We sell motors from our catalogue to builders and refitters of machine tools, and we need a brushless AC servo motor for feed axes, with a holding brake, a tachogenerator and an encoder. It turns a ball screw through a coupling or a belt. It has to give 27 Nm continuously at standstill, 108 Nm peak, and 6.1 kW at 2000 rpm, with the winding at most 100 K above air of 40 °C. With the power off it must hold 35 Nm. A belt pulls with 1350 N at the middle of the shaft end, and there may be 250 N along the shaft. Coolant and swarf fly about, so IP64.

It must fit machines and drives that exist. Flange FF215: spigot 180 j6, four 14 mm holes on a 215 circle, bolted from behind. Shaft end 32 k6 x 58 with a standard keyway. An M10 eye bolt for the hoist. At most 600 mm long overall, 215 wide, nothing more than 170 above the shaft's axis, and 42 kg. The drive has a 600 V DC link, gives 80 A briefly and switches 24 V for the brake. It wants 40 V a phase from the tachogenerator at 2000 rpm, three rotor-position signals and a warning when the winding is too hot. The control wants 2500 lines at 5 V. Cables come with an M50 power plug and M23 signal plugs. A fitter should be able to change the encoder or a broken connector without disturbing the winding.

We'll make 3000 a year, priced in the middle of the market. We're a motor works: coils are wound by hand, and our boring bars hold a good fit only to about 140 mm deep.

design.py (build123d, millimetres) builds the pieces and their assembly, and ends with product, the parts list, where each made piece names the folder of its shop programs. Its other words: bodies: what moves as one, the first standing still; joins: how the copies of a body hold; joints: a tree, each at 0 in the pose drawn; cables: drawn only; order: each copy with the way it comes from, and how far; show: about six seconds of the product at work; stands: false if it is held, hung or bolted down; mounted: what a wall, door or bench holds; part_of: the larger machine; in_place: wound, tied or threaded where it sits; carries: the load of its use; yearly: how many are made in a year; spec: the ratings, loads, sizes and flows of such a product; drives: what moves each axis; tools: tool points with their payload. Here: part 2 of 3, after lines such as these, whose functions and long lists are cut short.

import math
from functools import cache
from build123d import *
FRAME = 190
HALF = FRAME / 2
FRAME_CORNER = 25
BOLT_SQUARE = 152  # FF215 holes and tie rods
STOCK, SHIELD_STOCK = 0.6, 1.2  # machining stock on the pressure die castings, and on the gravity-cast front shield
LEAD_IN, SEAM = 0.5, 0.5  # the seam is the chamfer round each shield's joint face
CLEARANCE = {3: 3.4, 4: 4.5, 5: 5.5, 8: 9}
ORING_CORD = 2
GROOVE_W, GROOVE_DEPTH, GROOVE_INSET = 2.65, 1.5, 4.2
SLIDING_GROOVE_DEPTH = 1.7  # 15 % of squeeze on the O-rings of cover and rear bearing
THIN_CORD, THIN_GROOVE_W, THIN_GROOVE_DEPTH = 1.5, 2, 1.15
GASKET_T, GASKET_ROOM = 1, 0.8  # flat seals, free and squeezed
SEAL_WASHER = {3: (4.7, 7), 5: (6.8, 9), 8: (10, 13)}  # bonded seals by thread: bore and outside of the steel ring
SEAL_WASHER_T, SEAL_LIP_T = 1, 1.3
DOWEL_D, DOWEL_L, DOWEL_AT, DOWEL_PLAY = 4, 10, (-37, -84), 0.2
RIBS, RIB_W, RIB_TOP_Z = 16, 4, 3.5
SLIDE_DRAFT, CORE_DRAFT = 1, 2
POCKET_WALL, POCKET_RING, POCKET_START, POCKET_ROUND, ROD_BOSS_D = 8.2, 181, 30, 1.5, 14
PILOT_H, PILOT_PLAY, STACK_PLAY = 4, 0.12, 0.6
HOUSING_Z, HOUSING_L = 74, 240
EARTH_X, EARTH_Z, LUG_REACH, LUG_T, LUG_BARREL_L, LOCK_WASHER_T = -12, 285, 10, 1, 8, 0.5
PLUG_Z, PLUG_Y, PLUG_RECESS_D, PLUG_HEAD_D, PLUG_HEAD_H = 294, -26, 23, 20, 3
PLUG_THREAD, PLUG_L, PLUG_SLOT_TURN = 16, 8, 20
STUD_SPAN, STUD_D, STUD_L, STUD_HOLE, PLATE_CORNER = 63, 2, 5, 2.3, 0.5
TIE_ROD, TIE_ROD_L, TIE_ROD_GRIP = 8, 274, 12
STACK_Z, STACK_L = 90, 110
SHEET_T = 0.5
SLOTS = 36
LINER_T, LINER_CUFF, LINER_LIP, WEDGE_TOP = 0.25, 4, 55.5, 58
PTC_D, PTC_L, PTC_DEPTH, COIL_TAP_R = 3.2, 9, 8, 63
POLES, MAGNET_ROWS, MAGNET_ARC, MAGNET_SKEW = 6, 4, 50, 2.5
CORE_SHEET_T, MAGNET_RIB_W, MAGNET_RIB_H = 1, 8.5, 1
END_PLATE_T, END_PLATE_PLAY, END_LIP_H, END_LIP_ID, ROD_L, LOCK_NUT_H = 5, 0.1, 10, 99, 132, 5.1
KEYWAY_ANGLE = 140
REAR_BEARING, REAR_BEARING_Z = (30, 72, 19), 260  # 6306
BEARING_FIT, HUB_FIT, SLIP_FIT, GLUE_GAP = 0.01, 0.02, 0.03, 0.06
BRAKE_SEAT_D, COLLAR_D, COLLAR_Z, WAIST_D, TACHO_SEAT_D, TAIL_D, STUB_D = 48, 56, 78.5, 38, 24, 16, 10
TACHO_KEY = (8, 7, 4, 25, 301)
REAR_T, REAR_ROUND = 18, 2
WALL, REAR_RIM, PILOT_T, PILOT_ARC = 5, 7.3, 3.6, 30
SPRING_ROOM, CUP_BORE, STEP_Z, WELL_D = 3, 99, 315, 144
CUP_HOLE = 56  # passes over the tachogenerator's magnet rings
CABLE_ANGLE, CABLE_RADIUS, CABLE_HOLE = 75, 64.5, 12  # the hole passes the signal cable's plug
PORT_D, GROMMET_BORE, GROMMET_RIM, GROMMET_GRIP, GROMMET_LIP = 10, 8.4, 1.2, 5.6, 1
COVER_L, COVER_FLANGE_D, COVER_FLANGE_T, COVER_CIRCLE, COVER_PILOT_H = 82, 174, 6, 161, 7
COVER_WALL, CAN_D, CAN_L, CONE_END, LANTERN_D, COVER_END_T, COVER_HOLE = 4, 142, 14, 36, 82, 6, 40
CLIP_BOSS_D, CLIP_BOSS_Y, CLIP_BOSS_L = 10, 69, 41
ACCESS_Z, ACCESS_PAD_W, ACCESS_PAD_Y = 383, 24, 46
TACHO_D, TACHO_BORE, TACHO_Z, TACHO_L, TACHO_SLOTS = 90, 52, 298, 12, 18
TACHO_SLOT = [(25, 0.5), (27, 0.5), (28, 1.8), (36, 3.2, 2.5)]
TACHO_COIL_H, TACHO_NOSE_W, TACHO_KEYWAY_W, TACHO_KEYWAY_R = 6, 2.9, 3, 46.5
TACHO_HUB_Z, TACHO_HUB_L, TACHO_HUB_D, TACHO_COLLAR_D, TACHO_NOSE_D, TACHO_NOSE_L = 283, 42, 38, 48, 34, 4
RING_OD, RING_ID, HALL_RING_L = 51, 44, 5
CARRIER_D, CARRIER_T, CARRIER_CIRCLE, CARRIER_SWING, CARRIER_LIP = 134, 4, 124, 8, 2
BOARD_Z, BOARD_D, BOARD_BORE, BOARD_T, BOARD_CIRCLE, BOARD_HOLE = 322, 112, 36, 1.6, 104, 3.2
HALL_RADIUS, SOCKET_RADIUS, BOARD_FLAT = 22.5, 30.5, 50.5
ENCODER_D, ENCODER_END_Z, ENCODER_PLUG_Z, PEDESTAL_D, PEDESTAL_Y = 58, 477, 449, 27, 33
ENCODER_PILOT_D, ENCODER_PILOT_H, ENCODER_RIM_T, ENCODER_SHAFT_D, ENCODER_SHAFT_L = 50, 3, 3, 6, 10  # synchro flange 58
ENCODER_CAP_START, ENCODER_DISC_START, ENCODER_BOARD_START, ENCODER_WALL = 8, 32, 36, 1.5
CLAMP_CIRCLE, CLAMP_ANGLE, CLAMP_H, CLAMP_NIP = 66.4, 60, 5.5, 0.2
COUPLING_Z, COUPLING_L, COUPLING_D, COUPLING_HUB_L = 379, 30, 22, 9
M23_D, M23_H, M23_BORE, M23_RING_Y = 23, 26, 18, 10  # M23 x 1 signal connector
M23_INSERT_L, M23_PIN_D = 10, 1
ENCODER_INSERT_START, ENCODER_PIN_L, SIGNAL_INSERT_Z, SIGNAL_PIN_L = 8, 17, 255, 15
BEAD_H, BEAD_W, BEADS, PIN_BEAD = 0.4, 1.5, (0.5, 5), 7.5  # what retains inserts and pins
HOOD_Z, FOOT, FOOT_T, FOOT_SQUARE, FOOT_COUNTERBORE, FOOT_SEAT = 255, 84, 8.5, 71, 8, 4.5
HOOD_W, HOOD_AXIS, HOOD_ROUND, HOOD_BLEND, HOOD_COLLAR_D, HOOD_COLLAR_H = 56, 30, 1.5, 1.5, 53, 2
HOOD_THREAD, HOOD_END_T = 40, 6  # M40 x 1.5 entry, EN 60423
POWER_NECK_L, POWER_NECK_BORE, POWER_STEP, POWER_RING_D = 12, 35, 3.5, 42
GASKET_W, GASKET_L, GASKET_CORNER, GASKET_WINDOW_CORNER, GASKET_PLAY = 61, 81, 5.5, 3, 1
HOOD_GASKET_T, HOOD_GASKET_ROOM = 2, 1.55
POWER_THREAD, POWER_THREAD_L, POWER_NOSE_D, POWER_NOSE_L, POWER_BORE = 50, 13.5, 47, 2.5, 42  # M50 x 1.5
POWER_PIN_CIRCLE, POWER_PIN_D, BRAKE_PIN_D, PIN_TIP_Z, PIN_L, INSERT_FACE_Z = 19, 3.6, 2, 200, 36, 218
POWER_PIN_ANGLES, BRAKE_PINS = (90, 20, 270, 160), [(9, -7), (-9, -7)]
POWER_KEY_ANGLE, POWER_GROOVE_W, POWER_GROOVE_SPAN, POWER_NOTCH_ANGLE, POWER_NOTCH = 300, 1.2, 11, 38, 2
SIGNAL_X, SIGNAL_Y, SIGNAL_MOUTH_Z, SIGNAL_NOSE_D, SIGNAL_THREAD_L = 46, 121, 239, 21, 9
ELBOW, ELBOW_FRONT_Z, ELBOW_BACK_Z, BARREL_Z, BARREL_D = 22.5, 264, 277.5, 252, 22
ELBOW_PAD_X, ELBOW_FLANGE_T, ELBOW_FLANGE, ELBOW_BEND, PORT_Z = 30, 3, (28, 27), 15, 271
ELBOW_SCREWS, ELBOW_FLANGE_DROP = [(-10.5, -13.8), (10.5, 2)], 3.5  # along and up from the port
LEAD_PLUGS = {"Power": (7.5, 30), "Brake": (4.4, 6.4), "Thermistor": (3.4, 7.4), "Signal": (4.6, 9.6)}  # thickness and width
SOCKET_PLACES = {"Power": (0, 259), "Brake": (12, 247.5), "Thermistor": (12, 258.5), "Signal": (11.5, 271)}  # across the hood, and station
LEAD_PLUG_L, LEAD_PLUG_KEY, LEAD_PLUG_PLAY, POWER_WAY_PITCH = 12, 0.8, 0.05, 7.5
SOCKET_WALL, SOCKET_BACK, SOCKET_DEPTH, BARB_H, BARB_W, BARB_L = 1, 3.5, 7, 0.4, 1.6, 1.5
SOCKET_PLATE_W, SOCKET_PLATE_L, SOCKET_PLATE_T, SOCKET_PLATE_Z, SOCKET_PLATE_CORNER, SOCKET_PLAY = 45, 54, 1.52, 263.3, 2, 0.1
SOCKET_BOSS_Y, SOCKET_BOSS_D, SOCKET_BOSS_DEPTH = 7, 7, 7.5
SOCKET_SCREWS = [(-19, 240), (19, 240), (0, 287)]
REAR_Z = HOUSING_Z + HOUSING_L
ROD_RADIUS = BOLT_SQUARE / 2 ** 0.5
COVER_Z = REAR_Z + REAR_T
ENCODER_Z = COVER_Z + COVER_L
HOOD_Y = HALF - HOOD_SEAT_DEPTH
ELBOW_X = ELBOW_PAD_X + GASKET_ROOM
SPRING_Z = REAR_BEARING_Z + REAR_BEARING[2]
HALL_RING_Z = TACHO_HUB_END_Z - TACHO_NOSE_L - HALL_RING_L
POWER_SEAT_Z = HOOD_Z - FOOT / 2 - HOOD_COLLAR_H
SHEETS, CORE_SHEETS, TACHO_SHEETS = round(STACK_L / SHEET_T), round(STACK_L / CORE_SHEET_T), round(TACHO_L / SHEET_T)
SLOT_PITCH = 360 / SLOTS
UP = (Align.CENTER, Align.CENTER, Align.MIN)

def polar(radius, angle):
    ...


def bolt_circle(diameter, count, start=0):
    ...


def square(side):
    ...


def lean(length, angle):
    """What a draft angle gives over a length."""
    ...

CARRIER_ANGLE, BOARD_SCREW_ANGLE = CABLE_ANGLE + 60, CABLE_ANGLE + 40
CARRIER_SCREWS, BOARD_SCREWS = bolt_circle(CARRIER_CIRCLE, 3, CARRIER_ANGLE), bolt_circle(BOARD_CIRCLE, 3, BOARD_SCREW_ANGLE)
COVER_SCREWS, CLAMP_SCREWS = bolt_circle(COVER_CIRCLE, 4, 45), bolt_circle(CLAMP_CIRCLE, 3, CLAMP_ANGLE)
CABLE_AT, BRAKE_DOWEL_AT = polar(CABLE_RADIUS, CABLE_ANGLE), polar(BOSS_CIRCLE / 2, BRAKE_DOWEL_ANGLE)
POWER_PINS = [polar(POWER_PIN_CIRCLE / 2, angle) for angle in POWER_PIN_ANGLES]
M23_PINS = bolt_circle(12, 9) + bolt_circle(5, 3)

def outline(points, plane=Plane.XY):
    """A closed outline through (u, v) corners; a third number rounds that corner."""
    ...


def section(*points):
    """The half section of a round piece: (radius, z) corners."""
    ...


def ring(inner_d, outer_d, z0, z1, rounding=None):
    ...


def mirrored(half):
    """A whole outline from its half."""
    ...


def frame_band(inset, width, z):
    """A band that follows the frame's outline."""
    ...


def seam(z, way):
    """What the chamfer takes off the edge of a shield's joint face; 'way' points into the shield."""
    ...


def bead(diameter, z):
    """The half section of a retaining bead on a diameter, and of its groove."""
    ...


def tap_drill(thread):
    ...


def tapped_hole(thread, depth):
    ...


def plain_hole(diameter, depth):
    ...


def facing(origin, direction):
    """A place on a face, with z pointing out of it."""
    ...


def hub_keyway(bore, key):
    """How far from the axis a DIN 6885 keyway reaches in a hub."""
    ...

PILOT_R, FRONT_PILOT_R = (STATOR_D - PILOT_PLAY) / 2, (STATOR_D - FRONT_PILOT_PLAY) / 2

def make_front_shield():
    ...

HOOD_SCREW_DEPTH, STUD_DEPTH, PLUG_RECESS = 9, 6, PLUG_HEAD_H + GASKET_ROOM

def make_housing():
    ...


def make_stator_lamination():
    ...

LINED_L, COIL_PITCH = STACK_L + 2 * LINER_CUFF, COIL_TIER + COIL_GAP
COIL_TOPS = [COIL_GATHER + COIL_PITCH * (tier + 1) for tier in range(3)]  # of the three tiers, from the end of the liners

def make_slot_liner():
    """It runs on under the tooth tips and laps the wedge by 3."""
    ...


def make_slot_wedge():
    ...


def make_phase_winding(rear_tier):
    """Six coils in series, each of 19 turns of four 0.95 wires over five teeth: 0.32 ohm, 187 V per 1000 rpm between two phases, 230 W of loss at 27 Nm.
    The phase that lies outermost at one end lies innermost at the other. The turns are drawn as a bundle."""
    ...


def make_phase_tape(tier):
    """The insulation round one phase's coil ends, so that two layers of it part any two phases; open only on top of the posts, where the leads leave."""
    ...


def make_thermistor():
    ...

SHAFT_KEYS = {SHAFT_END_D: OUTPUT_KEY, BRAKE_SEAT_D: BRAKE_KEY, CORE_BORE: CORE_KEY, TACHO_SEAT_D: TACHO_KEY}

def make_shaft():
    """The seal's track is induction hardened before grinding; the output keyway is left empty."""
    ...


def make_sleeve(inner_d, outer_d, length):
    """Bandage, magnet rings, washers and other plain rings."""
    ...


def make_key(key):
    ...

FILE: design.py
# Rear shield, from the housing's rear face

def rear(z):
    return z - REAR_Z


REAR_HUB_END = rear(REAR_BEARING_Z) - 2
REAR_SEAT = [(REAR_BEARING[1] / 2 + 1, REAR_HUB_END), (REAR_BEARING[1] / 2 + 0.01, REAR_HUB_END + 1), (REAR_BEARING[1] / 2 + 0.01, rear(SPRING_Z) + SPRING_ROOM),
             (CUP_HOLE / 2, rear(SPRING_Z) + SPRING_ROOM), (CUP_HOLE / 2, rear(SPRING_Z) + SPRING_ROOM + WALL + 1)]
REAR_PILOT = [(PILOT_R - PILOT_T, -PILOT_H), (PILOT_R - LEAD_IN, -PILOT_H), (PILOT_R, -PILOT_H + LEAD_IN), (PILOT_R, 0)]
REAR_WELL = [(WELL_D / 2 + LEAD_IN, REAR_T), (WELL_D / 2, REAR_T - 1.5), (WELL_D / 2, rear(STEP_Z)), (CUP_BORE / 2 + LEAD_IN, rear(STEP_Z)),
             (CUP_BORE / 2, rear(STEP_Z) - LEAD_IN), (CUP_BORE / 2, rear(TACHO_Z) - CARRIER_LIP - 2), (CUP_BORE / 2 - 3, rear(TACHO_Z) - CARRIER_LIP - 2)]
CREEP_GROOVE_Z = REAR_BEARING_Z + (REAR_BEARING[2] - GROOVE_W) / 2  # its O-ring keeps the outer ring from creeping when the seat is warm
COVER_SCREW_DEPTH, CARRIER_BOSS_H, REAR_DOWEL_DEPTH = 11.5, 9, 12
ROD_THREAD_DEPTH, ROD_HOLE_DEPTH = TIE_ROD_GRIP + 2, TIE_ROD_GRIP + 4  # blind, so that no water passes the O-ring


@cache
def rear_shield_casting():
    s, seat, cup, well, step = STOCK, REAR_BEARING[1] / 2, CUP_BORE / 2, WELL_D / 2, rear(STEP_Z)
    floor, back, front = rear(SPRING_Z) + SPRING_ROOM, REAR_T - WALL, -PILOT_H - STOCK
    with BuildPart() as shield:
        with BuildSketch(Plane.XY.offset(-s)):
            RectangleRounded(FRAME, FRAME, FRAME_CORNER)
        extrude(amount=REAR_T + 2 * s, taper=SLIDE_DRAFT)
        fillet(shield.edges().group_by(Axis.Z)[-1], REAR_ROUND)
        with BuildSketch(Plane.XY.offset(-s)):
            RectangleRounded(FRAME - 2 * REAR_RIM, FRAME - 2 * REAR_RIM, FRAME_CORNER - REAR_RIM)
        extrude(amount=back + s, taper=SLIDE_DRAFT, mode=Mode.SUBTRACT)
        # Well, cup for the tachogenerator and bearing hub
        revolve(section((0, back + 1), (well + WALL + 2, back + 1), (well + WALL + 2, back), (well + WALL, back, 1.5), (well + WALL - 0.6, front, 1.5), (cup + WALL - 0.5, front, 2),
                        (cup + WALL - 1.2, floor, 4), (seat + WALL + 1, floor, 2), (seat + WALL + 0.3, REAR_HUB_END, 1), (0, REAR_HUB_END)), Axis.Z)
        # Four arcs that pilot in the housing, each with a rib through its tie rod's boss to the rim
        with BuildPart(mode=Mode.PRIVATE) as corner:
            with BuildSketch(Plane.XY.offset(front)):
                SlotArc(CenterArc((0, 0), PILOT_R + s - PILOT_T / 2, -PILOT_ARC / 2, PILOT_ARC, mode=Mode.PRIVATE), PILOT_T)
            extrude(amount=back + 1 - front, taper=-CORE_DRAFT)
            with BuildSketch(Plane.XY.offset(-s)):
                with Locations((ROD_RADIUS, 0)):
                    Circle(ROD_BOSS_D / 2)
                    Rectangle(ROD_RADIUS - PILOT_R + 1, RIB_W, align=(Align.MAX, Align.CENTER))
                    Rectangle(ROD_BOSS_D / 2 + RIB_W, WALL, align=(Align.MIN, Align.CENTER))
            extrude(amount=back + 1 + s, taper=-SLIDE_DRAFT)
            with Locations((COVER_CIRCLE / 2, 0, 1.5)):
                Cone(5.8, 6.2, back, align=UP)
        with PolarLocations(0, 4, 45):
            add(corner.part)
        with Locations((*DOWEL_AT, -s)):
            Cone(DOWEL_D + 0.3, DOWEL_D + 0.6, back + 1 + s, align=UP)
        with Locations([(x, y, step - CARRIER_BOSS_H) for x, y in CARRIER_SCREWS]):
            Cone(4.3, 4.6, CARRIER_BOSS_H - 1, align=UP)
        revolve(section((0, REAR_HUB_END), (seat - s + 0.2, REAR_HUB_END), (seat - s - 0.3, floor - s), (CUP_HOLE / 2 - s, floor - s), (CUP_HOLE / 2 - s - 0.2, floor + WALL),
                        (cup - s - 0.6, floor + WALL, 2), (cup - s + 0.2, step + s), (well - s - 0.3, step + s), (well - s + 0.2, REAR_T + s), (0, REAR_T + s)), Axis.Z, mode=Mode.SUBTRACT)
        # Cored holes, to be drilled to size
        with Locations((*CABLE_AT, front)):
            Cone(CABLE_HOLE / 2 - 0.3, CABLE_HOLE / 2 - 0.6, step + s - front, align=UP, mode=Mode.SUBTRACT)
        with Locations([(x, y, -s) for x, y in square(BOLT_SQUARE)]):
            Cone(tap_drill(TIE_ROD) / 2 - 0.2, tap_drill(TIE_ROD) / 2 - 0.6, ROD_HOLE_DEPTH, align=UP, mode=Mode.SUBTRACT)
        with Locations([(x, y, REAR_T + s - COVER_SCREW_DEPTH) for x, y in COVER_SCREWS]):
            Cone(tap_drill(5) / 2 - 0.6, tap_drill(5) / 2 - 0.3, COVER_SCREW_DEPTH, align=UP, mode=Mode.SUBTRACT)
        with Locations((*DOWEL_AT, -s)):
            Cone(DOWEL_D / 2 - 0.2, DOWEL_D / 2 - 0.5, REAR_DOWEL_DEPTH, align=UP, mode=Mode.SUBTRACT)
    return shield.part


@cache
def make_rear_shield():
    with BuildPart() as shield:
        add(rear_shield_casting())
        revolve(section(*REAR_PILOT, (FRAME, 0), (FRAME, -10), (REAR_PILOT[0][0], -10)), Axis.Z, mode=Mode.SUBTRACT)
        revolve(ring(0, 2 * FRAME, REAR_T, REAR_T + 2), Axis.Z, mode=Mode.SUBTRACT)
        for bore in (REAR_SEAT, REAR_WELL):
            revolve(section(*bore, (0, bore[-1][1]), (0, bore[0][1])), Axis.Z, mode=Mode.SUBTRACT)
        revolve(ring(REAR_BEARING[1], REAR_BEARING[1] + 2 * SLIDING_GROOVE_DEPTH, rear(CREEP_GROOVE_Z), rear(CREEP_GROOVE_Z) + GROOVE_W), Axis.Z, mode=Mode.SUBTRACT)
        extrude(frame_band(GROOVE_INSET, GROOVE_W, 0), GROOVE_DEPTH, mode=Mode.SUBTRACT)
        add(seam(0, 1), mode=Mode.SUBTRACT)
        with Locations(square(BOLT_SQUARE)):
            Cylinder(tap_drill(TIE_ROD) / 2, ROD_HOLE_DEPTH, align=UP, mode=Mode.SUBTRACT)
            Cylinder(TIE_ROD / 2, ROD_THREAD_DEPTH, align=UP, mode=Mode.SUBTRACT)
        with Locations(CARRIER_SCREWS):
            Hole(4 / 2)
        with Locations(CABLE_AT):
            Hole(CABLE_HOLE / 2)
        with Locations([(x, y, REAR_T) for x, y in COVER_SCREWS]):
            add(tapped_hole(5, COVER_SCREW_DEPTH), mode=Mode.SUBTRACT)
        with Locations(facing((*DOWEL_AT, 0), (0, 0, -1))):
            add(plain_hole(DOWEL_D + DOWEL_PLAY, REAR_DOWEL_DEPTH), mode=Mode.SUBTRACT)
    return shield.part


@cache
def make_frame_oring():
    side = FRAME - 2 * GROOVE_INSET
    with BuildPart() as oring:
        with BuildSketch(mode=Mode.PRIVATE) as path:
            RectangleRounded(side, side, FRAME_CORNER - GROOVE_INSET)
        with BuildSketch(Plane.XZ):
            with Locations((side / 2, 0)):
                Circle(ORING_CORD / 2)
        sweep(path=path.wire())
    return oring.part


@cache
def make_oring(bore, cord):
    with BuildPart() as oring:
        Torus((bore + cord) / 2, cord / 2)
    return oring.part


@cache
def make_grommet(hole, split=False):
    bore, waist, lip = GROMMET_BORE / 2, hole / 2, hole / 2 + GROMMET_RIM
    with BuildPart() as grommet:
        revolve(section((bore, -GROMMET_LIP), (lip, -GROMMET_LIP), (lip, 0), (waist, 0), (waist, GROMMET_GRIP), (lip, GROMMET_GRIP), (waist, GROMMET_GRIP + GROMMET_LIP),
                        (bore, GROMMET_GRIP + GROMMET_LIP)), Axis.Z, 358 if split else 360)
    return grommet.part


# Tachogenerator and rotor position sensor

def tacho_hub_contour():
    collar, ring_seat, end = TACHO_Z - TACHO_HUB_Z, (RING_ID - GLUE_GAP) / 2, (TACHO_HUB_D - GLUE_GAP) / 2
    hall, nose = HALL_RING_Z - TACHO_HUB_Z, TACHO_HUB_L - TACHO_NOSE_L
    return [(TACHO_COLLAR_D / 2, 0), (TACHO_COLLAR_D / 2, collar), (ring_seat, collar), (ring_seat, hall - LEAD_IN), (ring_seat - LEAD_IN, hall),
            (end, hall), (end, nose - LEAD_IN), (end - LEAD_IN, nose), (TACHO_NOSE_D / 2, nose), (TACHO_NOSE_D / 2, TACHO_HUB_L)]


@cache
def make_tacho_hub():
    bore = TACHO_SEAT_D / 2
    with BuildPart() as hub:
        revolve(section(*tacho_hub_contour(), (bore + LEAD_IN, TACHO_HUB_L), (bore, TACHO_HUB_L - LEAD_IN), (bore, LEAD_IN), (bore + LEAD_IN, 0)), Axis.Z)
        Box(hub_keyway(TACHO_SEAT_D, TACHO_KEY), TACHO_KEY[0] + SLIP_FIT, TACHO_HUB_L, align=(Align.MIN, Align.CENTER, Align.MIN), mode=Mode.SUBTRACT)
    return hub.part


TACHO_PLAY = 0.15
HALL_ANGLES = [CABLE_ANGLE + 180 + k * 240 / POLES for k in (-1, 0, 1)]  # 120 electrical degrees apart
TACHO_SLOT_ANGLE = HALL_ANGLES[0] - 180 / TACHO_SLOTS  # the switches change over 30 electrical degrees after a phase's voltage passes zero


@cache
def make_tacho_lamination():
    with BuildPart() as lamination:
        with BuildSketch():
            Circle((TACHO_D - TACHO_PLAY) / 2)
            Rectangle(TACHO_KEYWAY_R - TACHO_PLAY, TACHO_NOSE_W, align=(Align.MIN, Align.CENTER))  # the nose that clocks the stack to the Hall switches
            Circle(TACHO_BORE / 2, mode=Mode.SUBTRACT)
            with PolarLocations(0, TACHO_SLOTS, TACHO_SLOT_ANGLE):
                add(outline(mirrored(TACHO_SLOT)), mode=Mode.SUBTRACT)
        extrude(amount=SHEET_T)
    return lamination.part


@cache
def make_tacho_winding():
    """Three phases in star, nine coils of 128 turns: 40 V at 2000 rpm. Drawn as one bundle."""
    inner, outer = 2 * TACHO_SLOT[2][0] - 1, 2 * TACHO_SLOT[3][0] + 2
    with BuildPart() as winding:
        with BuildSketch(Plane.XY.offset(-1)):
            with PolarLocations(0, TACHO_SLOTS, TACHO_SLOT_ANGLE):
                add(outline(mirrored(TACHO_SLOT[2:])))
        extrude(amount=TACHO_L + 2)
        for z in (-TACHO_COIL_H - 0.5, TACHO_L + 0.5):
            revolve(ring(inner, outer, z, z + TACHO_COIL_H, 2), Axis.Z)
    return winding.part


CARRIER_FRONT, CARRIER_REAR = TACHO_Z - CARRIER_LIP - STEP_Z, BOARD_Z - STEP_Z
CARRIER_OUTSIDE = [((CUP_BORE - 2 * SLIP_FIT) / 2 - LEAD_IN, CARRIER_FRONT), ((CUP_BORE - 2 * SLIP_FIT) / 2, CARRIER_FRONT + LEAD_IN), ((CUP_BORE - 2 * SLIP_FIT) / 2, 0)]
CARRIER_INSIDE = [(TACHO_D / 2 + LEAD_IN, CARRIER_REAR), (TACHO_D / 2, CARRIER_REAR - LEAD_IN), (TACHO_D / 2, CARRIER_FRONT + CARRIER_LIP),
                  (TACHO_D / 2 - 2.5, CARRIER_FRONT + CARRIER_LIP), (TACHO_D / 2 - 2.5, CARRIER_FRONT - 1)]


@cache
def tacho_carrier_casting():
    s, bore, front = STOCK, TACHO_D / 2, CARRIER_FRONT - STOCK
    with BuildPart() as carrier:
        revolve(section((bore - 2.5 - s - 0.2, front), (CUP_BORE / 2 + s - 0.2, front), (CUP_BORE / 2 + s + 0.3, -s), (CARRIER_D / 2, -s), (CARRIER_D / 2 - 0.2, CARRIER_T, 1),
                        (BOARD_D / 2, CARRIER_T, 0.8), (BOARD_D / 2 - 0.2, CARRIER_REAR + s), (bore - s + 0.2, CARRIER_REAR + s), (bore - s - 0.4, CARRIER_FRONT + CARRIER_LIP + s),
                        (bore - 2.5 - s, CARRIER_FRONT + CARRIER_LIP + s)), Axis.Z)
        # Slots in which the carrier is turned to set the commutation, and a notch for the cable
        with BuildSketch(Plane.XY.offset(-1)):
            with PolarLocations(0, 3, CARRIER_ANGLE):
                SlotArc(CenterArc((0, 0), CARRIER_CIRCLE / 2, -CARRIER_SWING, 2 * CARRIER_SWING, mode=Mode.PRIVATE), CLEARANCE[4])
            with PolarLocations(CARRIER_D / 2, 1, CABLE_ANGLE):
                RectangleRounded(CARRIER_D - BOARD_D - 2, 34, 4)
        extrude(amount=CARRIER_T + 2, taper=-CORE_DRAFT, mode=Mode.SUBTRACT)
    return carrier.part


@cache
def make_tacho_carrier():
    with BuildPart() as carrier:
        add(tacho_carrier_casting())
        revolve(section((0, CARRIER_FRONT), *CARRIER_OUTSIDE, (CARRIER_D, 0), (CARRIER_D, CARRIER_FRONT - 1), (0, CARRIER_FRONT - 1)), Axis.Z, mode=Mode.SUBTRACT)
        revolve(section(*CARRIER_INSIDE, (0, CARRIER_FRONT - 1), (0, CARRIER_REAR + 1), (CARRIER_D, CARRIER_REAR + 1), (CARRIER_D, CARRIER_REAR)), Axis.Z, mode=Mode.SUBTRACT)
        with Locations((0, 0, CARRIER_FRONT)):
            Box(TACHO_KEYWAY_R, TACHO_KEYWAY_W, CARRIER_REAR - CARRIER_FRONT, align=(Align.MIN, Align.CENTER, Align.MIN), mode=Mode.SUBTRACT)
        with Locations(BOARD_SCREWS):
            Cylinder(3 / 2, CARRIER_REAR, align=UP, mode=Mode.SUBTRACT)
    return carrier.part


@cache
def make_sensor_board():
    with BuildPart() as board:
        revolve(ring(BOARD_BORE, BOARD_D, 0, BOARD_T), Axis.Z)
        split(bisect_by=Plane(polar(BOARD_FLAT, CABLE_ANGLE), z_dir=polar(-1, CABLE_ANGLE)))
        with Locations(BOARD_SCREWS):
            Hole(BOARD_HOLE / 2)
    return board.part


# Rear cover, from the rear shield's back

COVER_PILOT_R = (WELL_D - PILOT_PLAY) / 2
COVER_PILOT = [(COVER_PILOT_R - 6, -COVER_PILOT_H), (COVER_PILOT_R - LEAD_IN, -COVER_PILOT_H), (COVER_PILOT_R, -COVER_PILOT_H + LEAD_IN), (COVER_PILOT_R, 0)]
COVER_GROOVE_START, COVER_GROOVE_D = -COVER_PILOT_H + 2, WELL_D - 2 * SLIDING_GROOVE_DEPTH
JACK_SCREWS = bolt_circle(COVER_CIRCLE, 2)  # two of the cover's own screws, run in here, push it off
ENCODER_SEAT = [(ENCODER_PILOT_D / 2 + THIN_GROOVE_W, COVER_L), (ENCODER_PILOT_D / 2 + THIN_GROOVE_W, COVER_L - THIN_GROOVE_DEPTH),  # step for the O-ring
                (ENCODER_PILOT_D / 2 + 0.3, COVER_L - THIN_GROOVE_DEPTH), (ENCODER_PILOT_D / 2, COVER_L - THIN_GROOVE_DEPTH - 0.3), (ENCODER_PILOT_D / 2, COVER_L - ENCODER_PILOT_H - 0.5),
                (COVER_HOLE / 2, COVER_L - ENCODER_PILOT_H - 0.5), (COVER_HOLE / 2, COVER_L - COVER_END_T - 1)]
CLIP_THREAD_DEPTH, CLAMP_THREAD_DEPTH, CLAMP_BOSS_D, CLAMP_BOSS_H = 8, 5.5, 6, 3.5


@cache
def rear_cover_casting():
    s, can, lantern, t = STOCK, CAN_D / 2, LANTERN_D / 2, COVER_WALL
    front, end, inside = -COVER_PILOT_H - s, COVER_L + s, COVER_L - COVER_END_T
    with BuildPart() as cover:
        # Can, cone and lantern
        revolve(section((0, front), (COVER_PILOT_R + s, front), (COVER_PILOT_R + s + 0.3, -s), (COVER_FLANGE_D / 2, -s), (COVER_FLANGE_D / 2 - 0.2, COVER_FLANGE_T, 1),
                        (can + 0.3, COVER_FLANGE_T, 1.5), (can, CAN_L, 6), (lantern + 1, CONE_END, 4), (lantern, end, 1.5), (0, end)), Axis.Z)
        # Boss for the encoder cable's clip, tied to the lantern by a rib
        with Locations((0, CLIP_BOSS_Y, COVER_FLANGE_T - 1)):
            Cone(CLIP_BOSS_D / 2 + 0.7, CLIP_BOSS_D / 2, CLIP_BOSS_L - COVER_FLANGE_T + 1, align=UP)
        extrude(outline([(-2.5, CAN_L), (2.5, CAN_L), (1.7, CLIP_BOSS_L - 2, 1), (-1.7, CLIP_BOSS_L - 2, 1)], Plane.XZ.offset(-CLIP_BOSS_Y)), CLIP_BOSS_Y - lantern + 1, dir=(0, -1, 0))
        # Pad for the plug through which the coupling is clamped
        w, top, foot = ACCESS_PAD_W / 2, ACCESS_Z - COVER_Z + ACCESS_PAD_W / 2, CONE_END - 8
        with BuildPart(mode=Mode.PRIVATE) as pad:
            extrude(outline([(-w - 0.8, foot), (w + 0.8, foot), (w, top, w - 1), (-w, top, w - 1)], Plane.XZ), ACCESS_PAD_Y + 2, dir=(0, -1, 0))
            split(bisect_by=Plane((0, -ACCESS_PAD_Y - 0.3, top), z_dir=(0, 1, -lean(1, SLIDE_DRAFT))))
        add(pad.part)
        revolve(section((0, front), (can - t + 0.6, front), (can - t - 0.2, CAN_L - 2, 3), (lantern + 1.2 - t, CONE_END - 2, 8), (lantern - t, inside, 1.5), (COVER_HOLE / 2 - s, inside),
                        (COVER_HOLE / 2 - s - 0.4, end), (0, end)), Axis.Z, mode=Mode.SUBTRACT)
        # Bosses that keep the clamp screws' holes blind
        with BuildSketch(Plane.XY.offset(inside - CLAMP_BOSS_H)):
            with PolarLocations(CLAMP_CIRCLE / 2 + 1.5, 3, CLAMP_ANGLE):
                SlotCenterToCenter(3, CLAMP_BOSS_D)
        extrude(amount=CLAMP_BOSS_H + 1, taper=-2 * CORE_DRAFT)
    return cover.part


@cache
def make_rear_cover():
    with BuildPart() as cover:
        add(rear_cover_casting())
        revolve(section(*COVER_PILOT, (HALF, 0), (HALF, -10), (COVER_PILOT[0][0], -10)), Axis.Z, mode=Mode.SUBTRACT)
        revolve(ring(COVER_GROOVE_D, WELL_D, COVER_GROOVE_START, COVER_GROOVE_START + GROOVE_W), Axis.Z, mode=Mode.SUBTRACT)
        revolve(section(*ENCODER_SEAT, (0, ENCODER_SEAT[-1][1]), (0, COVER_L + 1), (HALF, COVER_L + 1), (HALF, COVER_L)), Axis.Z, mode=Mode.SUBTRACT)
        with Locations(COVER_SCREWS):
            Hole(CLEARANCE[5] / 2)
        with Locations(JACK_SCREWS):
            Hole(5 / 2)
        with Locations([(x, y, COVER_L) for x, y in CLAMP_SCREWS]):
            add(tapped_hole(3, CLAMP_THREAD_DEPTH), mode=Mode.SUBTRACT)
        with Locations((0, CLIP_BOSS_Y, CLIP_BOSS_L)):
            add(tapped_hole(4, CLIP_THREAD_DEPTH), mode=Mode.SUBTRACT)
        with Locations(facing((0, -ACCESS_PAD_Y, ACCESS_Z - COVER_Z), (0, -1, 0))):
            Cylinder(PLUG_RECESS_D / 2 - 1, 3, align=UP, mode=Mode.SUBTRACT)
            Cylinder(PLUG_THREAD / 2, 26, mode=Mode.SUBTRACT)
    return cover.part


# Encoder, from its flange face

ENCODER_L, ENCODER_BOSS_D = ENCODER_END_Z - ENCODER_Z, 20


@cache
def make_encoder_flange():
    """With the two bearings of the encoder's shaft."""
    r, pilot, bore, inner = ENCODER_D / 2, (ENCODER_PILOT_D - SLIP_FIT) / 2, ENCODER_SHAFT_D / 2 + 0.03, ENCODER_D / 2 - ENCODER_WALL
    groove, shoulder = ENCODER_RIM_T, ENCODER_CAP_START
    with BuildPart() as flange:
        revolve(section((bore, -ENCODER_PILOT_H), (pilot - LEAD_IN, -ENCODER_PILOT_H), (pilot, -ENCODER_PILOT_H + LEAD_IN), (pilot, 0), (r, 0), (r, groove), (r - 3, groove), (r - 3, 2 * groove),
                        (r, 2 * groove), (r, shoulder), (inner, shoulder), (inner, shoulder + 4), (ENCODER_BOSS_D / 2, shoulder + 4), (ENCODER_BOSS_D / 2, ENCODER_DISC_START - 4),
                        (bore, ENCODER_DISC_START - 4)), Axis.Z)
        with Locations([(x, y, shoulder + 4) for x, y in bolt_circle(ENCODER_D - 10, 3, 30)]):
            Cylinder(2, ENCODER_BOARD_START - shoulder - 4, align=UP)
    return flange.part


@cache
def make_encoder_cap():
    r, inner = ENCODER_D / 2, ENCODER_D / 2 - ENCODER_WALL
    with BuildPart() as cap:
        revolve(section((0, ENCODER_CAP_START), (r, ENCODER_CAP_START), (r, ENCODER_L, 1.5), (0, ENCODER_L)), Axis.Z)
        with BuildSketch(Plane.XZ):
            with Locations((0, ENCODER_PLUG_Z - ENCODER_Z)):
                Circle(PEDESTAL_D / 2)
        extrude(amount=-PEDESTAL_Y)
        revolve(ring(0, 2 * inner, 0, ENCODER_L - ENCODER_WALL), Axis.Z, mode=Mode.SUBTRACT)
        with Locations(facing((0, 0, ENCODER_PLUG_Z - ENCODER_Z), (0, 1, 0))):
            Cylinder(M23_BORE / 2 - 1, PEDESTAL_Y, align=UP, mode=Mode.SUBTRACT)
            with Locations((0, 0, PEDESTAL_Y)):
                add(make_encoder_receptacle(), mode=Mode.SUBTRACT)
    return cap.part


@cache
def make_encoder_shaft():
    tip, r = -ENCODER_PILOT_H - ENCODER_SHAFT_L, ENCODER_SHAFT_D / 2
    with BuildPart() as shaft:
        revolve(section((0, tip), (r - LEAD_IN, tip), (r, tip + LEAD_IN), (r, ENCODER_DISC_START - 3.9), (8, ENCODER_DISC_START - 3.9), (8, ENCODER_DISC_START),
                        (r, ENCODER_DISC_START), (r, ENCODER_DISC_START + 2), (0, ENCODER_DISC_START + 2)), Axis.Z)
    return shaft.part

@cache
def make_coupling():
    r, hub, waves = COUPLING_D / 2, COUPLING_HUB_L, 4
    pitch = (COUPLING_L - 2 * hub) / waves
    bellows = [(radius, hub + (k + part) * pitch) for k in range(waves) for radius, part in ((r - 3.5, 0), (r - 3.5, 0.25), (r - 0.5, 0.35), (r - 0.5, 0.65), (r - 3.5, 0.75))]
    with BuildPart() as coupling:
        revolve(section((STUB_D / 2, 0), (r, 0), (r, hub), *bellows, (r - 3.5, COUPLING_L - hub), (r, COUPLING_L - hub), (r, COUPLING_L), (ENCODER_SHAFT_D / 2, COUPLING_L),
                        (ENCODER_SHAFT_D / 2, COUPLING_L - hub), (r - 4.2, COUPLING_L - hub), (r - 4.2, hub), (STUB_D / 2, hub)), Axis.Z)
        # Each hub is slit, with a clamp screw across the slit
        with Locations((r / 2, 0, hub / 2 - 1), (r / 2, 0, COUPLING_L - hub / 2 + 1)):
            Box(r + 1, 0.8, hub - 2, mode=Mode.SUBTRACT)
        with Locations((r - 3.2, 0, hub / 2 - 1), (r - 3.2, 0, COUPLING_L - hub / 2 + 1)):
            Cylinder(1.8, 12, rotation=(90, 0, 0))
    return coupling.part


@cache
def make_synchro_clamp():
    """Its foot is shorter than the encoder's rim is thick, so the screw's force goes onto the rim."""
    with BuildPart() as clamp:
        revolve(section((CLEARANCE[3] / 2, CLAMP_NIP), (4, CLAMP_NIP), (4, ENCODER_RIM_T), (6, ENCODER_RIM_T), (6, CLAMP_H), (CLEARANCE[3] / 2, CLAMP_H)), Axis.Z)
    return clamp.part


@cache
def make_encoder_receptacle():
    r, base = M23_D / 2, M23_RING_Y - 3
    with BuildPart() as shell:
        with BuildSketch():
            RegularPolygon(r + 0.5, 8, major_radius=False, rotation=22.5)
        extrude(amount=base)
        revolve(section((0, base), (r + 0.5, base), (r + 0.5, M23_RING_Y - 0.75), (r - 1, M23_RING_Y - 0.75), (r - 1, M23_RING_Y + 0.75), (r + 0.3, M23_RING_Y + 0.75),
                        (r + 0.3, M23_RING_Y + 3), (r, M23_RING_Y + 3), (r, M23_H - 3), (r - 1, M23_H - 2.5), (r - 1, M23_H), (0, M23_H)), Axis.Z)
        revolve(ring(0, M23_BORE + 2, -3, 0), Axis.Z)
        revolve(bead(M23_BORE + 2, -3), Axis.Z)
        Hole(M23_BORE / 2)
        for z in BEADS:
            revolve(bead(M23_BORE, ENCODER_INSERT_START + z), Axis.Z, mode=Mode.SUBTRACT)
    return shell.part


@cache
def make_signal_insert():
    with BuildPart() as insert:
        Cylinder(M23_BORE / 2, M23_INSERT_L, align=UP)
        for z in BEADS:
            revolve(bead(M23_BORE, z), Axis.Z)
        with Locations((0, M23_BORE / 2 - 1, M23_INSERT_L)):
            Box(2, 1.6, SIGNAL_PIN_L - M23_INSERT_L, align=UP)
        with Locations(M23_PINS):
            add(make_pin(M23_PIN_D, SIGNAL_PIN_L), mode=Mode.SUBTRACT)
    return insert.part


@cache
def make_pin(diameter, length):
    with BuildPart() as pin:
        revolve(section((0, 0), (diameter / 2, 0), (diameter / 2, length, diameter / 2 - 0.1), (0, length)), Axis.Z)
        revolve(bead(diameter, PIN_BEAD), Axis.Z)
    return pin.part


# Power hood, from the middle of its foot

HOOD_ROOM_W = HOOD_W - 2 * WALL
HOOD_ROOM_END = FOOT / 2 - HOOD_END_T
GROMMET_X, GROMMET_SEAT_D, ELBOW_PAD_FOOT = HOOD_ROOM_W / 2 + GROMMET_GRIP, 13, FOOT_T + 0.2
PORT = (ELBOW_PAD_X, SIGNAL_Y - HOOD_Y, PORT_Z - HOOD_Z)


def vault(width, y0, draft, z):
    """The hood's round-backed section."""
    with BuildSketch(Plane.XY.offset(z)) as sketch:
        with BuildLine():
            r, flare = width / 2, lean(HOOD_AXIS - y0, draft)
            x, y = polar(r, draft)
            ThreePointArc((x, HOOD_AXIS + y), (0, HOOD_AXIS + r), (-x, HOOD_AXIS + y))
            Polyline((-x, HOOD_AXIS + y), (-r - flare, y0), (r + flare, y0), (x, HOOD_AXIS + y))
        make_face()
    return sketch.sketch


def leaning(z, draft):
    """An end wall's plane: it leans toward the hood's middle as it rises, and faces that way."""
    return Plane((0, 0, z), z_dir=(0, -lean(1, draft), -math.copysign(1, z)))


@cache
def hood_room():
    with BuildPart() as room:
        extrude(vault(HOOD_ROOM_W, -2, 1.5, -FOOT / 2), FOOT, dir=(0, 0, 1))
        for z in (-HOOD_ROOM_END, HOOD_ROOM_END):
            split(bisect_by=leaning(z, 1.5))
        # Three bosses run up the walls from the socket plate
        with BuildSketch(Plane.XZ.offset(-SOCKET_BOSS_Y)):
            for x, z in SOCKET_SCREWS:
                with Locations(Location((x, z - HOOD_Z), 90 - math.copysign(90, x) if x else 90)):
                    SlotCenterPoint((SOCKET_BOSS_D / 2, 0), (0, 0), SOCKET_BOSS_D)
        extrude(amount=-HOOD_W, taper=-SLIDE_DRAFT, mode=Mode.SUBTRACT)
    return room.part


@cache
def hood_casting():
    s, front = STOCK, -FOOT / 2
    with BuildPart() as hood:
        extrude(vault(HOOD_W, 0, SLIDE_DRAFT, front), FOOT + 1, dir=(0, 0, 1))
        split(bisect_by=leaning(FOOT / 2 - 0.3, SLIDE_DRAFT))
        fillet([e for e in hood.edges() if abs(e.center().Z) > FOOT / 2 - 3 and e.center().Y > 1], HOOD_ROUND)
        with BuildPart(mode=Mode.PRIVATE) as foot:
            with BuildSketch(Plane.XZ.offset(s)):
                RectangleRounded(FOOT, FOOT + 0.4, 2)
            extrude(amount=FOOT_T + s, dir=(0, 1, 0), taper=SLIDE_DRAFT)
            fillet(foot.edges().group_by(Axis.Y)[-1], 0.8)
        add(foot.part)
        # Blends from the sides into the foot
        side, run = HOOD_W / 2 + lean(HOOD_AXIS - FOOT_T, SLIDE_DRAFT), FOOT / 2 - 2 * HOOD_ROUND
        blend = [(side - 1, FOOT_T + 2 * HOOD_BLEND), (side - 0.1, FOOT_T + 2 * HOOD_BLEND), (side - 0.05, FOOT_T - 0.05, HOOD_BLEND),
                 (side + 2 * HOOD_BLEND, FOOT_T - 0.05), (side - 1, FOOT_T - 1)]
        extrude(outline([(-x, *rest) for x, *rest in blend]), run, both=True)
        extrude(outline(blend), run, both=True)
        with Locations((0, HOOD_AXIS, front - HOOD_COLLAR_H - s)):
            Cone(HOOD_COLLAR_D / 2 - 0.2, HOOD_COLLAR_D / 2, HOOD_COLLAR_H + s + 1, align=UP)
        # Pad for the signal elbow
        top, half = PORT[1] - ELBOW_FLANGE_DROP + ELBOW_FLANGE[1] / 2 + 1, ELBOW_FLANGE[0] / 2 + 1
        with BuildPart(mode=Mode.PRIVATE) as pad:
            extrude(outline([(FOOT_T - 1, PORT[2] - half - 0.5), (top, PORT[2] - half, 2), (top, PORT[2] + half, 2), (FOOT_T - 1, PORT[2] + half + 0.5)], Plane.YZ), ELBOW_PAD_X + 2, dir=(1, 0, 0))
            split(bisect_by=Plane((ELBOW_PAD_X + 0.3, top, 0), z_dir=(-1, -lean(1, SLIDE_DRAFT), 0)))
        add(pad.part)
        add(hood_room(), mode=Mode.SUBTRACT)
        with Locations((0, HOOD_AXIS, front - HOOD_COLLAR_H - s)):
            Cone(tap_drill(HOOD_THREAD) / 2 - 0.3, tap_drill(HOOD_THREAD) / 2 - 0.5, HOOD_END_T + HOOD_COLLAR_H + 3, align=UP, mode=Mode.SUBTRACT)
    return hood.part


@cache
def make_hood():
    front = -FOOT / 2 - HOOD_COLLAR_H
    with BuildPart() as hood:
        add(hood_casting())
        split(bisect_by=Plane.XZ, keep=Keep.BOTTOM)
        split(bisect_by=Plane.XY.offset(front))
        with Locations([facing((x, SOCKET_BOSS_Y, z - HOOD_Z), (0, -1, 0)) for x, z in SOCKET_SCREWS]):
            add(tapped_hole(3, SOCKET_BOSS_DEPTH), mode=Mode.SUBTRACT)
        with Locations([facing((x, FOOT_T, z), (0, 1, 0)) for x, z in square(FOOT_SQUARE)]):
            CounterBoreHole(CLEARANCE[4] / 2, FOOT_COUNTERBORE / 2, FOOT_T - FOOT_SEAT, FOOT_T)
        revolve(section((0, front), (HOOD_THREAD / 2 + 0.3, front), (HOOD_THREAD / 2, front + 0.3), (HOOD_THREAD / 2, 2 - HOOD_ROOM_END), (0, 2 - HOOD_ROOM_END)).moved(Pos(0, HOOD_AXIS)),
                Axis((0, HOOD_AXIS, 0), (0, 0, 1)), mode=Mode.SUBTRACT)
        with Locations((ELBOW_PAD_X, ELBOW_PAD_FOOT, PORT[2])):
            Box(2, HOOD_W, FOOT - 2 * PORT[2], align=(Align.MIN, Align.MIN, Align.CENTER), mode=Mode.SUBTRACT)
        with Locations(facing(PORT, (1, 0, 0))):
            CounterBoreHole(PORT_D / 2, GROMMET_SEAT_D / 2, ELBOW_PAD_X - GROMMET_X, 12)
        with Locations([facing((PORT[0], PORT[1] + up, PORT[2] + along), (1, 0, 0)) for along, up in ELBOW_SCREWS]):
            Hole(3 / 2, 10)
    return hood.part


GASKET_WINDOW = (HOOD_ROOM_W + 2, 2 * HOOD_ROOM_END)


@cache
def make_hood_gasket():
    with BuildPart() as gasket:
        with BuildSketch():
            RectangleRounded(GASKET_W, GASKET_L, GASKET_CORNER)
            RectangleRounded(*GASKET_WINDOW, GASKET_WINDOW_CORNER, mode=Mode.SUBTRACT)
        extrude(amount=HOOD_GASKET_T)
    return gasket.part


def socket_size(circuit, play=0):
    return [size + 2 * SOCKET_WALL + play for size in LEAD_PLUGS[circuit]]


SOCKET_WINDOWS = [((x, z - SOCKET_PLATE_Z), socket_size(circuit, SOCKET_PLAY)) for circuit, (x, z) in SOCKET_PLACES.items()]
SOCKET_PLATE_HOLES = [(x, z - SOCKET_PLATE_Z) for x, z in SOCKET_SCREWS]


@cache
def make_socket_plate():
    with BuildPart() as plate:
        with BuildSketch():
            RectangleRounded(SOCKET_PLATE_W, SOCKET_PLATE_L, SOCKET_PLATE_CORNER)
            for place, size in SOCKET_WINDOWS:
                with Locations(place):
                    Rectangle(*size, mode=Mode.SUBTRACT)
            with Locations(SOCKET_PLATE_HOLES):
                Circle(CLEARANCE[3] / 2, mode=Mode.SUBTRACT)
        extrude(amount=SOCKET_PLATE_T)
    return plate.part


def plug_section(circuit, play=0):
    """The cut corner keys it."""
    t, w = (size / 2 + play for size in LEAD_PLUGS[circuit])
    return outline([(-t, -w), (t, -w), (t, w - LEAD_PLUG_KEY), (t - LEAD_PLUG_KEY, w), (-t, w)])


def barbs(width, z):
    """The section of a catch on each edge of a body of this width: it holds at z, and its ramp runs toward -z."""
    return outline([(-width / 2, z - BARB_L), (width / 2, z - BARB_L), (width / 2 + BARB_H, z), (-width / 2 - BARB_H, z)], Plane.YZ)


@cache
def make_lead_plug(circuit):
    """From its nose; the crimped contacts are left out."""
    with BuildPart() as plug:
        extrude(plug_section(circuit), LEAD_PLUG_L)
        extrude(barbs(LEAD_PLUGS[circuit][1], SOCKET_DEPTH - BARB_L), BARB_W / 2, both=True)
    return plug.part


@cache
def make_lead_socket(circuit):
    """From the floor of its mouth; the contacts are left out."""
    with BuildPart() as socket:
        with Locations((0, 0, -SOCKET_BACK)):
            Box(*socket_size(circuit), SOCKET_BACK + SOCKET_DEPTH, align=UP)
        extrude(plug_section(circuit, LEAD_PLUG_PLAY), SOCKET_DEPTH, mode=Mode.SUBTRACT)
        with Locations((0, 0, SOCKET_DEPTH - 2 * BARB_L)):
            Box(BARB_W + SOCKET_PLAY, socket_size(circuit)[1], BARB_L, align=UP, mode=Mode.SUBTRACT)
    return socket.part


@cache
def make_panel_socket(circuit):
    """With a flange under the plate, and two catches above it."""
    with BuildPart() as socket:
        with BuildSketch():
            Rectangle(*socket_size(circuit, SOCKET_WALL))
            add(plug_section(circuit, LEAD_PLUG_PLAY), mode=Mode.SUBTRACT)
        extrude(amount=SOCKET_WALL)
        add(make_lead_socket(circuit))
        extrude(barbs(socket_size(circuit)[1], -SOCKET_PLATE_T), BARB_W / 2, both=True)
    return socket.part


@cache
def make_power_shell():
    """From the face that bears on the hood, into which its neck is screwed."""
    mouth, neck, bore, r = -POWER_THREAD_L - POWER_NOSE_L, HOOD_THREAD / 2, POWER_NECK_BORE / 2, POWER_THREAD / 2
    floor, wall = INSERT_FACE_Z - POWER_SEAT_Z, HOOD_COLLAR_H + HOOD_END_T
    with BuildPart() as shell:
        revolve(section((POWER_BORE / 2, mouth), (POWER_NOSE_D / 2, mouth, 0.6), (POWER_NOSE_D / 2, -POWER_THREAD_L), (r - 1, -POWER_THREAD_L), (r, -POWER_THREAD_L + 1), (r, 0), (neck, 0),
                        (neck, wall + 1), (neck - 1, wall + 2), (neck - 1, POWER_NECK_L), (bore - 2, POWER_NECK_L), (bore - 2, floor + 2), (bore, floor + 2), (bore, -POWER_STEP),
                        (POWER_BORE / 2, -POWER_STEP)), Axis.Z)
        revolve(ring(POWER_RING_D, POWER_RING_D + 2 * GROOVE_W, -GROOVE_DEPTH, 0), Axis.Z, mode=Mode.SUBTRACT)
        revolve(bead(POWER_NECK_BORE, floor), Axis.Z, mode=Mode.SUBTRACT)
    return shell.part


@cache
def make_power_insert():
    mouth, r, floor = -POWER_THREAD_L - POWER_NOSE_L, POWER_BORE / 2, INSERT_FACE_Z - POWER_SEAT_Z
    end, neck = PIN_TIP_Z + PIN_L - POWER_SEAT_Z - 6, POWER_NECK_BORE / 2
    with BuildPart() as insert:
        revolve(section((0, floor), (neck - 1, floor), (neck - 1, -POWER_STEP - 1), (r - 0.8, -POWER_STEP - 1), (r - 0.8, mouth), (r, mouth), (r, -POWER_STEP), (neck, -POWER_STEP),
                        (neck, floor + 2), (neck - 2, floor + 2), (neck - 2, end), (0, end)), Axis.Z)
        revolve(bead(POWER_NECK_BORE, floor), Axis.Z)
        # The grooved flat that keys the plug, and the notch in the rim
        with BuildSketch(Plane.XY.offset(mouth)):
            Circle(r - 0.5 - 0.1)
            Circle(r - 6, mode=Mode.SUBTRACT)
            with PolarLocations(r, 1, POWER_KEY_ANGLE):
                Rectangle(5, 16, mode=Mode.INTERSECT)
                with GridLocations(0, POWER_GROOVE_SPAN, 1, 2):
                    Rectangle(6, POWER_GROOVE_W, mode=Mode.SUBTRACT)
        extrude(amount=-mouth - POWER_STEP - 0.5)
        with Locations((0, 0, mouth)):
            with PolarLocations(r, 1, POWER_NOTCH_ANGLE):
                Box(4, POWER_NOTCH, POWER_NOTCH, align=UP, mode=Mode.SUBTRACT)
        for places, diameter in ((POWER_PINS, POWER_PIN_D), (BRAKE_PINS, BRAKE_PIN_D)):
            with Locations([facing((x, y, PIN_TIP_Z + PIN_L - POWER_SEAT_Z), (0, 0, -1)) for x, y in places]):
                add(make_pin(diameter, PIN_L), mode=Mode.SUBTRACT)
    return insert.part


def elbow_flange():
    with BuildSketch(Plane.YZ) as flange:
        with Locations((-ELBOW_FLANGE_DROP, 0)):
            RectangleRounded(ELBOW_FLANGE[1], ELBOW_FLANGE[0], 2)
        with Locations([(up, along) for along, up in ELBOW_SCREWS]):
            Circle(CLEARANCE[3] / 2, mode=Mode.SUBTRACT)
        Circle(PORT_D / 2, mode=Mode.SUBTRACT)
    return flange.sketch


@cache
def make_elbow_gasket():
    with BuildPart() as gasket:
        extrude(elbow_flange(), GASKET_T)
    return gasket.part


@cache
def make_signal_elbow():
    """From the middle of the port in its flange."""
    axis, barrel, front, back = SIGNAL_X - ELBOW_X, BARREL_Z - PORT_Z, ELBOW_FRONT_Z - PORT_Z, ELBOW_BACK_Z - PORT_Z
    with BuildPart() as elbow:
        extrude(elbow_flange(), ELBOW_FLANGE_T)
        with BuildSketch(Plane.XY.offset(front)):
            RectangleRounded(axis + ELBOW / 2, ELBOW, 2, align=(Align.MIN, Align.CENTER))
        extrude(amount=back - front)
        r, middle = BARREL_D / 2, (barrel + front) / 2
        revolve(section((0, barrel), (r, barrel, 0.6), (r, middle - 3), (r - 0.8, middle - 3), (r - 0.8, middle - 1.5), (r + 0.3, middle - 1.5, 0.5), (r + 0.3, middle + 2, 0.5), (r - 0.5, middle + 2),
                        (r - 0.5, front), (0, front)).moved(Pos(axis, 0)), Axis((axis, 0, 0), (0, 0, 1)))
        with Locations((axis, 0, barrel)):
            Cylinder(M23_BORE / 2, front - barrel - 2, align=UP, mode=Mode.SUBTRACT)
        with Locations((axis, 0, SIGNAL_INSERT_Z - PORT_Z - BEADS[0] - BEAD_W)):
            Cylinder(M23_BORE / 2 + BEAD_H, BEAD_W, align=UP, mode=Mode.SUBTRACT)
        with BuildSketch(Plane.YZ.offset(axis - ELBOW_BEND)) as way:
            Circle(PORT_D / 2)
        extrude(way.sketch, ELBOW_BEND - axis, mode=Mode.SUBTRACT)
        revolve(way.sketch, Axis((axis - ELBOW_BEND, 0, -ELBOW_BEND), (0, 1, 0)), 90, mode=Mode.SUBTRACT)
    return elbow.part


@cache
def make_signal_receptacle():
    """Its thread M23 x 1 takes the nut of the standard signal plug."""
    length, r, nose = BARREL_Z - SIGNAL_MOUTH_Z, M23_D / 2, SIGNAL_NOSE_D / 2
    with BuildPart() as shell:
        revolve(section((M23_BORE / 2, 0), (r, 0), (r, SIGNAL_THREAD_L), (nose, SIGNAL_THREAD_L + 1), (nose, length), (M23_BORE / 2, length)), Axis.Z)
        revolve(bead(M23_BORE, BARREL_Z - SIGNAL_INSERT_Z + BEADS[1]), Axis.Z, mode=Mode.SUBTRACT)
    return shell.part


@cache
def make_earth_lug():
    with BuildPart() as lug:
        with BuildSketch():
            with Locations((LUG_REACH / 2, 0)):
                SlotCenterToCenter(LUG_REACH, 8)
            Circle(4.3 / 2, mode=Mode.SUBTRACT)
        extrude(amount=LUG_T)
        with Locations((LUG_REACH, 0, -LUG_BARREL_L)):
            Cylinder(2.8, LUG_BARREL_L, align=UP)
    return lug.part


# Standard parts

@cache
def make_cap_screw(d, length):
    head_d, key = {3: (5.5, 2.5), 4: (7, 3), 5: (8.5, 4)}[d]
    with BuildPart() as screw:
        revolve(section((0, -length), (d * 0.38, -length), (d / 2, -length + d * 0.12), (d / 2, 0), (head_d / 2, 0), (head_d / 2, d * 0.9), (head_d / 2 - d * 0.08, d), (0, d)), Axis.Z)
        with BuildSketch(Plane.XY.offset(d)):
            RegularPolygon(key / 2, 6, major_radius=False)
        extrude(amount=-d * 0.55, mode=Mode.SUBTRACT)
    return screw.part


def make_seal_washer(d):
    return make_sleeve(*SEAL_WASHER[d], SEAL_WASHER_T)


@cache
def make_seal_lip(d):
    """The rubber inside a bonded seal, at its free thickness."""
    with BuildPart() as lip:
        revolve(ring(d, SEAL_WASHER[d][0], (SEAL_WASHER_T - SEAL_LIP_T) / 2, (SEAL_WASHER_T + SEAL_LIP_T) / 2), Axis.Z)
    return lip.part


@cache
def make_lock_washer():
    """DIN 6798 A for M4, pressed flat."""
    with BuildPart() as washer:
        with BuildSketch():
            Circle(8 / 2)
            Circle(4.3 / 2, mode=Mode.SUBTRACT)
            with PolarLocations(8 / 2, 11):
                Rectangle(2, 0.4, mode=Mode.SUBTRACT)
        extrude(amount=LOCK_WASHER_T)
    return washer.part


@cache
def make_nut(d):
    flats, height, edge = {5: (8, LOCK_NUT_H, 0.5), 8: (13, 6.8, 0.8)}[d]
    with BuildPart() as nut:
        with BuildSketch():
            RegularPolygon(flats / 2, 6, major_radius=False)
        extrude(amount=height)
        revolve(section((d / 2, 0), (flats / 2 - 0.05, 0), (flats * 0.58, edge), (flats * 0.58, height - edge), (flats / 2 - 0.05, height), (d / 2, height)), Axis.Z, mode=Mode.INTERSECT)
    return nut.part


@cache
def make_rod(d, z0, z1, edge):
    with BuildPart() as rod:
        revolve(ring(0, d, z0, z1), Axis.Z)
        chamfer(rod.edges().filter_by(GeomType.CIRCLE), edge)
    return rod.part


@cache
def make_blanking_plug():
    with BuildPart() as plug:
        revolve(section((0, -PLUG_L), (PLUG_THREAD / 2 - 1, -PLUG_L), (PLUG_THREAD / 2, -PLUG_L + 1), (PLUG_THREAD / 2, 0), (PLUG_HEAD_D / 2, 0), (PLUG_HEAD_D / 2, PLUG_HEAD_H, 1), (0, PLUG_HEAD_H)), Axis.Z)
        with Locations((0, 0, PLUG_HEAD_H)):
            Box(1.6, 10, 4, mode=Mode.SUBTRACT)
    return plug.part


@cache
def make_drive_stud():
    with BuildPart() as stud:
        revolve(section((0, -STUD_L), (STUD_D / 2 - 0.3, -STUD_L), (STUD_D / 2 + 0.005, -STUD_L + 1), (STUD_D / 2 + 0.005, 0), (STUD_D * 0.95, 0), (STUD_D * 0.95, 1.4, 1.2), (0, 1.4)), Axis.Z)
    return stud.part



MOTOR = Location(Plane((0, 0, HALF), x_dir=(-1, 0, 0), z_dir=(0, 1, 0)))
FORWARD = Rot(0, 180, 0)  # turns a piece's z toward the shaft end
UPWARD, DOWNWARD = Rot(-90, 0, 0), Rot(90, 0, 0)
TO_PLATE_SIDE = Rot(0, -90, 0)
TO_ELBOW_SIDE = Rot(0, 90, 0)
TURNED_OVER = Rot(180, 0, 0)  # keeps a keyway or a phase's first belt where it is
PHASE_ANGLES, REAR_TIERS = (25, 45, 5), (2, 0, 1)  # U, W, V: the middle of a belt of two slots, and the tier of the rear coil ends
SLOT_PHASES = (2, 2, 0, 0, 1, 1)  # the phase that lies in each slot of a pole
LINER_Z, STACK_MIDDLE_Z = STACK_Z - LINER_CUFF, STACK_Z + STACK_L / 2
COIL_END_Z = [LINER_Z + LINED_L + COIL_TOPS[tier] for tier in REAR_TIERS]


def at(z, xy=(0, 0), turn=0):
    return MOTOR * Pos(*xy, z) * Rot(0, 0, turn)


def on_shaft(z, xy=(0, 0), turn=0):
    return MOTOR * Rot(0, 0, KEYWAY_ANGLE) * Pos(*xy, z) * Rot(0, 0, turn)


def in_keyway(seat_d):
    key = SHAFT_KEYS[seat_d]
    return on_shaft(key[4], (seat_d / 2 - key[2], 0)) * make_key(key)


def magnet_angle(row, pole):
    return 360 * pole / POLES + (MAGNET_SKEW if row < MAGNET_ROWS / 2 else -MAGNET_SKEW)


def core_sheet(k):
    return on_shaft(STACK_Z + k * CORE_SHEET_T) if k < CORE_SHEETS / 2 else on_shaft(STACK_Z + (k + 1) * CORE_SHEET_T) * TURNED_OVER


def tape_places(tier):
    """The front and the rear coil ends that lie in a tier."""
    front, back = (PHASE_ANGLES[REAR_TIERS.index(rear_tier)] for rear_tier in (2 - tier, tier))
    return at(LINER_Z, turn=front) * TURNED_OVER, at(LINER_Z + LINED_L, turn=back)


POWER_AXIS_Y, SOCKET_Y = HOOD_Y + HOOD_AXIS, HOOD_Y + SOCKET_BOSS_Y - SOCKET_PLATE_T
SOCKETS = {circuit: at(z, (x, SOCKET_Y)) * DOWNWARD for circuit, (x, z) in SOCKET_PLACES.items()}
BOARD_SOCKET_Z = BOARD_Z + BOARD_T + socket_size("Signal")[0] / 2
BOARD_SOCKET = at(BOARD_SOCKET_Z, polar(SOCKET_RADIUS, CABLE_ANGLE), CABLE_ANGLE) * TO_ELBOW_SIDE
SIGNAL_INSERT = at(SIGNAL_INSERT_Z, (SIGNAL_X, SIGNAL_Y)) * FORWARD
ENCODER_SOCKET = at(ENCODER_PLUG_Z, (0, PEDESTAL_Y)) * UPWARD
ENCODER_INSERT = ENCODER_SOCKET * Pos(0, 0, ENCODER_INSERT_START)
ELBOW_SEATS = [at(PORT_Z + along, (ELBOW_X + ELBOW_FLANGE_T, SIGNAL_Y + up)) * TO_ELBOW_SIDE for along, up in ELBOW_SCREWS]
PLUG_SEATS = [at(PLUG_Z, (PLUG_RECESS - HALF, PLUG_Y)) * TO_PLATE_SIDE * Rot(0, 0, PLUG_SLOT_TURN), at(ACCESS_Z, (0, -ACCESS_PAD_Y)) * DOWNWARD]

if __name__ == "__main__":
    assembly = Compound(children=[
        at(HOUSING_Z) * make_housing(),  # Housing-1
        at(0) * make_front_shield(),  # Front shield-1
        at(REAR_Z) * make_rear_shield(),  # Rear shield-1
        at(COVER_Z) * make_rear_cover(),  # Rear cover-1
        at(HOOD_Z, (0, HOOD_Y)) * make_hood(),  # Hood-1
        on_shaft(0) * make_shaft(),  # Shaft-1
        *[at(STACK_Z + k * SHEET_T) * make_stator_lamination() for k in range(SHEETS)],  # Stator lamination
        *[at(LINER_Z, turn=k * SLOT_PITCH) * make_slot_liner() for k in range(SLOTS)],  # Slot liner
        *[at(LINER_Z, turn=k * SLOT_PITCH) * make_slot_wedge() for k in range(SLOTS)],  # Slot wedge
        at(STACK_MIDDLE_Z, turn=PHASE_ANGLES[0]) * make_phase_winding(2),  # Phase winding-1
        at(STACK_MIDDLE_Z, turn=PHASE_ANGLES[1]) * TURNED_OVER * make_phase_winding(2),  # Phase winding-2
        at(STACK_MIDDLE_Z, turn=PHASE_ANGLES[2]) * make_phase_winding(1),  # Middle phase winding-1
        *[place * make_phase_tape(0) for place in tape_places(0)],  # Inner phase tape
        *[place * make_phase_tape(1) for place in tape_places(1)],  # Middle phase tape
        *[place * make_phase_tape(2) for place in tape_places(2)],  # Outer phase tape
        *[at(z - PTC_DEPTH, polar(COIL_TAP_R, angle)) * make_thermistor() for z, angle in zip(COIL_END_Z, PHASE_ANGLES)],  # Thermistor
